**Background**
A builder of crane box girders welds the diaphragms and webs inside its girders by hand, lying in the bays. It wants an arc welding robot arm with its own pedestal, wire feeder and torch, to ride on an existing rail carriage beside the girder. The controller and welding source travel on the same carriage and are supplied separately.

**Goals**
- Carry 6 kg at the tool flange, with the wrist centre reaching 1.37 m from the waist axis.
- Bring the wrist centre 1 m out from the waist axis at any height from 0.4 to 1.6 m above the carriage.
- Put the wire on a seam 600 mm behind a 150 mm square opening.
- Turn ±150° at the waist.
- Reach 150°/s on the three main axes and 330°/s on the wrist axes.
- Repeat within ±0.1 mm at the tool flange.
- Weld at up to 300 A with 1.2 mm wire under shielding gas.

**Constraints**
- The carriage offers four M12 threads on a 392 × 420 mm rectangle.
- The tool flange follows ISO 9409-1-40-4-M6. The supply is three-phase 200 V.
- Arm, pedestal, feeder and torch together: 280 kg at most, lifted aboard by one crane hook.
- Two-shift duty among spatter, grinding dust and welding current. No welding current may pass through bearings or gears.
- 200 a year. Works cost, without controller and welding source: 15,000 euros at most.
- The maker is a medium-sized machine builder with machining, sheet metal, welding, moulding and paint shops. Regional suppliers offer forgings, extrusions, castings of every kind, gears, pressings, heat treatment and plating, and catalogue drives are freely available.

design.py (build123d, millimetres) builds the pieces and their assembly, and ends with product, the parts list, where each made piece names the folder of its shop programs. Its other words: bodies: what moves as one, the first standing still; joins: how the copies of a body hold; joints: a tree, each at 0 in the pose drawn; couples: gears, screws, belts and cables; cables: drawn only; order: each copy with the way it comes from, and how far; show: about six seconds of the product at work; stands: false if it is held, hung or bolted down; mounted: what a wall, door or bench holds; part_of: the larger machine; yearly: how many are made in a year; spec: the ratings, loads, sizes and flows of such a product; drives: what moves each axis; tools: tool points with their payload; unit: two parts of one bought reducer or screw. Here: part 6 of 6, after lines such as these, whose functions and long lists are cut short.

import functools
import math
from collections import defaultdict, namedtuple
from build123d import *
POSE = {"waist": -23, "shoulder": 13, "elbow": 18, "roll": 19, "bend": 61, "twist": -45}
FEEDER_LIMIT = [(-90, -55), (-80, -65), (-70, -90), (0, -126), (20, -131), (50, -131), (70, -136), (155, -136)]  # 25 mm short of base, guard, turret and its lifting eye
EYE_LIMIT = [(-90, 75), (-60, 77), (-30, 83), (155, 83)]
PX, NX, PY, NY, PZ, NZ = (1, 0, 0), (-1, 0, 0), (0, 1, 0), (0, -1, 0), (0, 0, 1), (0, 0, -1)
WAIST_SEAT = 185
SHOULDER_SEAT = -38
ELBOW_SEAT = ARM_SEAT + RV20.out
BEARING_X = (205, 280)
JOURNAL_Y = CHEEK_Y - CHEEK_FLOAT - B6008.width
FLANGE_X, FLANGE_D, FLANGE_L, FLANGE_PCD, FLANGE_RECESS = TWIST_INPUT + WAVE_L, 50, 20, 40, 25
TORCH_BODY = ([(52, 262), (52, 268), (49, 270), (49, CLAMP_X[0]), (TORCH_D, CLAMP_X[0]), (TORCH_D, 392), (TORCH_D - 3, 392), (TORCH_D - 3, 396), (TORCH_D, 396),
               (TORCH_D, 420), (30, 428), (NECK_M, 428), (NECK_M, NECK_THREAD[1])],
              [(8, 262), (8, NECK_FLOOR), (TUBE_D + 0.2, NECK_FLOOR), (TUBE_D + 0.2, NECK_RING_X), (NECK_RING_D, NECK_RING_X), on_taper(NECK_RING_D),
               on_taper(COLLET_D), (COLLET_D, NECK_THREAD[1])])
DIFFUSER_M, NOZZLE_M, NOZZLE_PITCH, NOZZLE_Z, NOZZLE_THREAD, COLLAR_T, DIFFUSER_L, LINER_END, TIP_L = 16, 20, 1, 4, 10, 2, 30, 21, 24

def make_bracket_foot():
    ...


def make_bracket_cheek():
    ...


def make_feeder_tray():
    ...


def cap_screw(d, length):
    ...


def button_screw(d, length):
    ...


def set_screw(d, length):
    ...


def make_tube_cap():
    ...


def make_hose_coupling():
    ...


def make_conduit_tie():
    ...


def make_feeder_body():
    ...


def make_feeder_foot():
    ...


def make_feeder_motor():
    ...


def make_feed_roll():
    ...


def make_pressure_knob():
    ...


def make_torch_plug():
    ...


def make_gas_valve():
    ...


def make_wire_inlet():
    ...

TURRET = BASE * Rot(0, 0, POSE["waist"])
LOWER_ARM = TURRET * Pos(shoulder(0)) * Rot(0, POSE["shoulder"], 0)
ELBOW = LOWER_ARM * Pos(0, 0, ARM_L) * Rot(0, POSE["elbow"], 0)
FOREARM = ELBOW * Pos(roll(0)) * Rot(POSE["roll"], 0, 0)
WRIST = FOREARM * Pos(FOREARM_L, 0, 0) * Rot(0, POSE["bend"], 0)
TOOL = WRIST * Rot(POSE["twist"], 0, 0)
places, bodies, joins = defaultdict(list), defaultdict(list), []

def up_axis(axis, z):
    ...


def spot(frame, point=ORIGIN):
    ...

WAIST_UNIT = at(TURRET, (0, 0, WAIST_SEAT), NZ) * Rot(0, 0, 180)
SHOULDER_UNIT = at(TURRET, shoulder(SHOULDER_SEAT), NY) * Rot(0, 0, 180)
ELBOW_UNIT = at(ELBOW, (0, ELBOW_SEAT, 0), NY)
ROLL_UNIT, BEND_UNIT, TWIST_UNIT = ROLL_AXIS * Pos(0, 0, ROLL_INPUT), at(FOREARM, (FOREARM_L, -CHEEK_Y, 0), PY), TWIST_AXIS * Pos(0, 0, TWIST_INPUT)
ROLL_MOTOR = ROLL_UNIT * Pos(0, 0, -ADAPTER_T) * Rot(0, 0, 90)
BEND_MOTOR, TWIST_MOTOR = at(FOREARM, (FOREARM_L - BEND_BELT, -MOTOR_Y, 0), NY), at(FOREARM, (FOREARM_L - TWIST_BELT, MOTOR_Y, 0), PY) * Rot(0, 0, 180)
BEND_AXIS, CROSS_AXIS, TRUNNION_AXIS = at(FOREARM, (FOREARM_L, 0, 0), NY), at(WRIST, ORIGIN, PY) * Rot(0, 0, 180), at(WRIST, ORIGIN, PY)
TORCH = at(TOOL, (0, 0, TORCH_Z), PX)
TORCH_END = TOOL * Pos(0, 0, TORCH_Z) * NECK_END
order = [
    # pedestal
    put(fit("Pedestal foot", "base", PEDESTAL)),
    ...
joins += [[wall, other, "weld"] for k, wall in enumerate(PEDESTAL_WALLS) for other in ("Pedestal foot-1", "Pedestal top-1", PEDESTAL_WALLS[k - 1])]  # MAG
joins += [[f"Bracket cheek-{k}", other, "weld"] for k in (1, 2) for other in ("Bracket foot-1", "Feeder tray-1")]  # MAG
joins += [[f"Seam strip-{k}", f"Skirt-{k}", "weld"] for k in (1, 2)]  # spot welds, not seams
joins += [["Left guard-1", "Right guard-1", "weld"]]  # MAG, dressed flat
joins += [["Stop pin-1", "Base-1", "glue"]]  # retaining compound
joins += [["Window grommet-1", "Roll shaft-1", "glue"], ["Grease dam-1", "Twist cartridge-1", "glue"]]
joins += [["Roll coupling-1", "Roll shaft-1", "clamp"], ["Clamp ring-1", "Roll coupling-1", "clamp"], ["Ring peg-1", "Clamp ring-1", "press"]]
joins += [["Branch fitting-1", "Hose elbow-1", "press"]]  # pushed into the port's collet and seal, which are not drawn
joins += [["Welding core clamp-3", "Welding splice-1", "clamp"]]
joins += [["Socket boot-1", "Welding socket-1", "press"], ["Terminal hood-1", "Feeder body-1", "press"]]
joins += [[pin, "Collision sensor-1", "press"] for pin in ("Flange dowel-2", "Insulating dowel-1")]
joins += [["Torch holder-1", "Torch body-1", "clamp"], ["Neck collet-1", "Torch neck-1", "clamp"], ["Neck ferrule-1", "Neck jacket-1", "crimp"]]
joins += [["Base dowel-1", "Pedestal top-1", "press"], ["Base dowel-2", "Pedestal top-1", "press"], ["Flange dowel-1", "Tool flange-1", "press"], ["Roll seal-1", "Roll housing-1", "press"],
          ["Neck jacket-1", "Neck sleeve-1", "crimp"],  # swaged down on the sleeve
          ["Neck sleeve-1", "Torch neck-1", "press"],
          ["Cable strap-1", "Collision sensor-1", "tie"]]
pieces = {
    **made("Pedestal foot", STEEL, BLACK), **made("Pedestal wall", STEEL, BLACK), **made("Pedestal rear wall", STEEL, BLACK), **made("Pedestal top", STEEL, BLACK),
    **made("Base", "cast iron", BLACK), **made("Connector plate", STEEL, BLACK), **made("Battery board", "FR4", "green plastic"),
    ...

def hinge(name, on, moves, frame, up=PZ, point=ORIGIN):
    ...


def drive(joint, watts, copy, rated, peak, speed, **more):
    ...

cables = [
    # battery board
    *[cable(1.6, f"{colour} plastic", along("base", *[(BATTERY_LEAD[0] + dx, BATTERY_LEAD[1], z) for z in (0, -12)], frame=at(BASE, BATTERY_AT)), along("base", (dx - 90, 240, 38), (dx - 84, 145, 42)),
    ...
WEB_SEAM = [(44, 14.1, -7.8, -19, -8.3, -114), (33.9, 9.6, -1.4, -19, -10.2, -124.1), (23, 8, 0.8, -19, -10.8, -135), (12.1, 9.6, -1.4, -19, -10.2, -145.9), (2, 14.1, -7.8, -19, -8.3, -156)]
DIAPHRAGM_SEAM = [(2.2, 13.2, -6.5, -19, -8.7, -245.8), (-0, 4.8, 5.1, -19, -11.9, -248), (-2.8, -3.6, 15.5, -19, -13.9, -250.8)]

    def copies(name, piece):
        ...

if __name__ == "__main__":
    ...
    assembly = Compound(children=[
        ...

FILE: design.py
        *copies("Bracket foot", make_bracket_foot()),  # Bracket foot
        *copies("Bracket cheek", make_bracket_cheek()),  # Bracket cheek
        *copies("Feeder tray", make_feeder_tray()),  # Feeder tray
        *copies("Gas valve", make_gas_valve()),  # Gas valve
        *copies("Feeder body", make_feeder_body()),  # Feeder body
        *copies("Feeder foot", make_feeder_foot()),  # Feeder foot
        *copies("Feed roll", make_feed_roll()),  # Feed roll
        *copies("Pressure knob", make_pressure_knob()),  # Pressure knob
        *copies("Feeder motor", make_feeder_motor()),  # Feeder motor
        *copies("Torch plug", make_torch_plug()),  # Torch plug
        *copies("Wire inlet", make_wire_inlet()),  # Wire inlet
        *copies("Hose coupling", make_hose_coupling()),  # Hose coupling
        *copies("Tube cap", make_tube_cap()),  # Tube cap
        *copies("Conduit tie", make_conduit_tie()),  # Conduit tie
        *copies("Cap screw M10x35", cap_screw(10, 35)),  # Cap screw M10x35
        *copies("Cap screw M14x40", cap_screw(14, 40)),  # Cap screw M14x40
        *copies("Cap screw M3x14", cap_screw(3, 14)),  # Cap screw M3x14
        *copies("Cap screw M3x25", cap_screw(3, 25)),  # Cap screw M3x25
        *copies("Cap screw M3x8", cap_screw(3, 8)),  # Cap screw M3x8
        *copies("Cap screw M4x12", cap_screw(4, 12)),  # Cap screw M4x12
        *copies("Cap screw M4x20", cap_screw(4, 20)),  # Cap screw M4x20
        *copies("Cap screw M4x25", cap_screw(4, 25)),  # Cap screw M4x25
        *copies("Cap screw M4x8", cap_screw(4, 8)),  # Cap screw M4x8
        *copies("Cap screw M5x16", cap_screw(5, 16)),  # Cap screw M5x16
        *copies("Cap screw M5x25", cap_screw(5, 25)),  # Cap screw M5x25
        *copies("Cap screw M5x50", cap_screw(5, 50)),  # Cap screw M5x50
        *copies("Cap screw M6x110", cap_screw(6, 110)),  # Cap screw M6x110
        *copies("Cap screw M6x20", cap_screw(6, 20)),  # Cap screw M6x20
        *copies("Cap screw M6x25", cap_screw(6, 25)),  # Cap screw M6x25
        *copies("Cap screw M8x25", cap_screw(8, 25)),  # Cap screw M8x25
        *copies("Cap screw M8x30", cap_screw(8, 30)),  # Cap screw M8x30
        *copies("Cap screw M8x35", cap_screw(8, 35)),  # Cap screw M8x35
        *copies("Earth screw M4x6", cap_screw(4, 6)),  # Earth screw M4x6
        *copies("Thread lock button screw M4x10", button_screw(4, 10)),  # Thread lock button screw M4x10
        *copies("Thread lock button screw M4x6", button_screw(4, 6)),  # Thread lock button screw M4x6
        *copies("Thread lock button screw M5x10", button_screw(5, 10)),  # Thread lock button screw M5x10
        *copies("Thread lock button screw M5x12", button_screw(5, 12)),  # Thread lock button screw M5x12
        *copies("Thread lock cap screw M4x10", cap_screw(4, 10)),  # Thread lock cap screw M4x10
        *copies("Thread lock cap screw M6x12", cap_screw(6, 12)),  # Thread lock cap screw M6x12
        *copies("Thread lock cap screw M6x16", cap_screw(6, 16)),  # Thread lock cap screw M6x16
        *copies("Thread lock cap screw M6x30", cap_screw(6, 30)),  # Thread lock cap screw M6x30
        *copies("Thread lock cap screw M8x20", cap_screw(8, 20)),  # Thread lock cap screw M8x20
        *copies("Thread lock set screw M4x6", set_screw(4, 6)),  # Thread lock set screw M4x6
        *copies("Thread lock set screw M6x8", set_screw(6, 8)),  # Thread lock set screw M6x8
    ])

product = {
    "name": "Six-axis arc welding robot arm on a pedestal",
    "yearly": 200,
    "pieces": pieces,
    "bodies": dict(bodies),
    "joins": joins,
    "joints": [
        hinge("waist", "base", "turret", TURRET, PZ, (0, 0, WAIST_SEAT)), hinge("shoulder", "turret", "lower arm", LOWER_ARM, PY, (0, SHOULDER_SEAT, 0)),
        {**hinge("elbow", "lower arm", "elbow", ELBOW, PY, (0, ELBOW_SEAT, 0)), "least_by_shoulder": [[s - POSE["shoulder"], e - POSE["elbow"]] for s, e in FEEDER_LIMIT],
         "most_by_shoulder": [[s - POSE["shoulder"], e - POSE["elbow"]] for s, e in EYE_LIMIT]},
        hinge("roll", "elbow", "forearm", FOREARM, PX, (BEARING_X[1], 0, 0)),
        hinge("bend", "forearm", "wrist", WRIST, PY), hinge("twist", "wrist", "tool", TOOL, PX, (FLANGE_X, 0, 0)),
        hinge("waist rotor", "turret", "waist rotor", WAIST_UNIT, NZ), hinge("shoulder rotor", "turret", "shoulder rotor", SHOULDER_UNIT, NZ),
        hinge("elbow rotor", "elbow", "elbow rotor", ELBOW_UNIT, NZ), hinge("roll rotor", "elbow", "roll rotor", ROLL_MOTOR),
        hinge("bend input", "forearm", "bend input", BEND_UNIT), hinge("bend rotor", "forearm", "bend rotor", BEND_MOTOR, NZ),
        hinge("twist input", "wrist", "twist input", TWIST_UNIT), hinge("cross shaft", "wrist", "cross shaft", up_axis(CROSS_AXIS, JOURNAL_Y)),
        hinge("twist rotor", "forearm", "twist rotor", TWIST_MOTOR)],
    "couples": [
        {"follows": "waist rotor", "drive": "waist", "ratio": -121, "between": ["Large reducer pinion-1", "Large reducer carrier-1"], "unit": True},
        {"follows": "shoulder rotor", "drive": "shoulder", "ratio": 121, "between": ["Shoulder reducer pinion-1", "Shoulder reducer carrier-1"], "unit": True},
        {"follows": "elbow rotor", "drive": "elbow", "ratio": -121, "between": ["Small reducer pinion-1", "Small reducer carrier-1"], "unit": True},
        {"follows": "roll rotor", "drive": "roll", "ratio": -100, "between": ["Wave generator 100-1", "Strain wave 100 output-1"], "unit": True},
        {"follows": "bend input", "drive": "bend", "ratio": -100, "between": ["Wave generator 100-2", "Strain wave 100 output-2"], "unit": True},
        {"follows": "bend rotor", "drive": "bend input", "between": ["Pulley-3", "Pulley-1"], "belt": "Bend belt-1"},
        {"follows": "twist input", "drive": "twist", "ratio": -50, "between": ["Wave generator 50-1", "Strain wave 50 output-1"], "unit": True},
        # the cross shaft is counted against the wrist; bending turns its pulley too, which the twist motor makes up
        {"follows": "cross shaft", "drive": "twist input", "ratio": -1, "between": ["Mitre gear-1", "Mitre gear-2"]},
        {"follows": "twist rotor", "drive": "cross shaft", "between": ["Pulley-4", "Pulley-2"], "belt": "Twist belt-1"}],
    # Motor torque x ratio x efficiency (0.8 cycloidal, 0.7 strain wave), or the reducer's rating where that is less, rounded down.
    # Stretched out level with 6 kg on top of the torch, the shoulder holds 473 N m and the elbow 166.
    # At top speed the motors turn at 3,430, 3,830, 3,830, 6,170, 6,250 and 5,000 rpm, and lifting that load takes 1,960 W of the shoulder's 2,000.
    "drives": [drive("waist", 750, 1, 230, 690, 170), drive("shoulder", 2000, 1, 600, 1500, 190), drive("elbow", 750, 2, 167, 410, 190),
               drive("roll", 150, 1, 28, 57, 370), drive("bend", 150, 2, 28, 57, 375), drive("twist", 100, 1, 10, 30, 600, **{"with": "bend"})],
    "tools": [{"on": "Tool flange-1", "at": spot(TOOL, (FLANGE_X + FLANGE_L, 0, 0)), "payload_kg": 6}],
    "cables": cables,
    "order": order,
    "show": [
        {"move": {"waist": 60, "shoulder": -15, "elbow": -20, "roll": -19, "bend": 25, "twist": 115}, "seconds": 1.2},
        *[{"move": dict(zip(POSE, point)), **({"seconds": 0.45, "steady": True} if k else {"seconds": 0.8})} for seam in (WEB_SEAM, DIAPHRAGM_SEAM) for k, point in enumerate(seam)],
        {"move": dict.fromkeys(POSE, 0), "seconds": 1}],
    "stands": False,
    "part_of": "rail carriage of a box girder welding station",
    "mounted": ["Pedestal foot-1", *[f"Carriage screw-{k}" for k in (1, 2, 3, 4)]],
    # 161 kg for the arm; the 78 kg of the pedestal and the 11 kg of feeder and torch are estimates.
    "spec": {"grams": 250000, "volts": 200, "watts": 3900, "mates": [["Tool flange-1", "PCD 40"]],
             "flows": [{"of": "argon shielding gas", "bar": 0.1, "in": spot(TORCH, (0, 0, TORCH_BODY[0][0][1] + 12)), "out": spot(TORCH_END, (5.7, 0, NOZZLE_Z + 36)), "bore": 2}]},
}
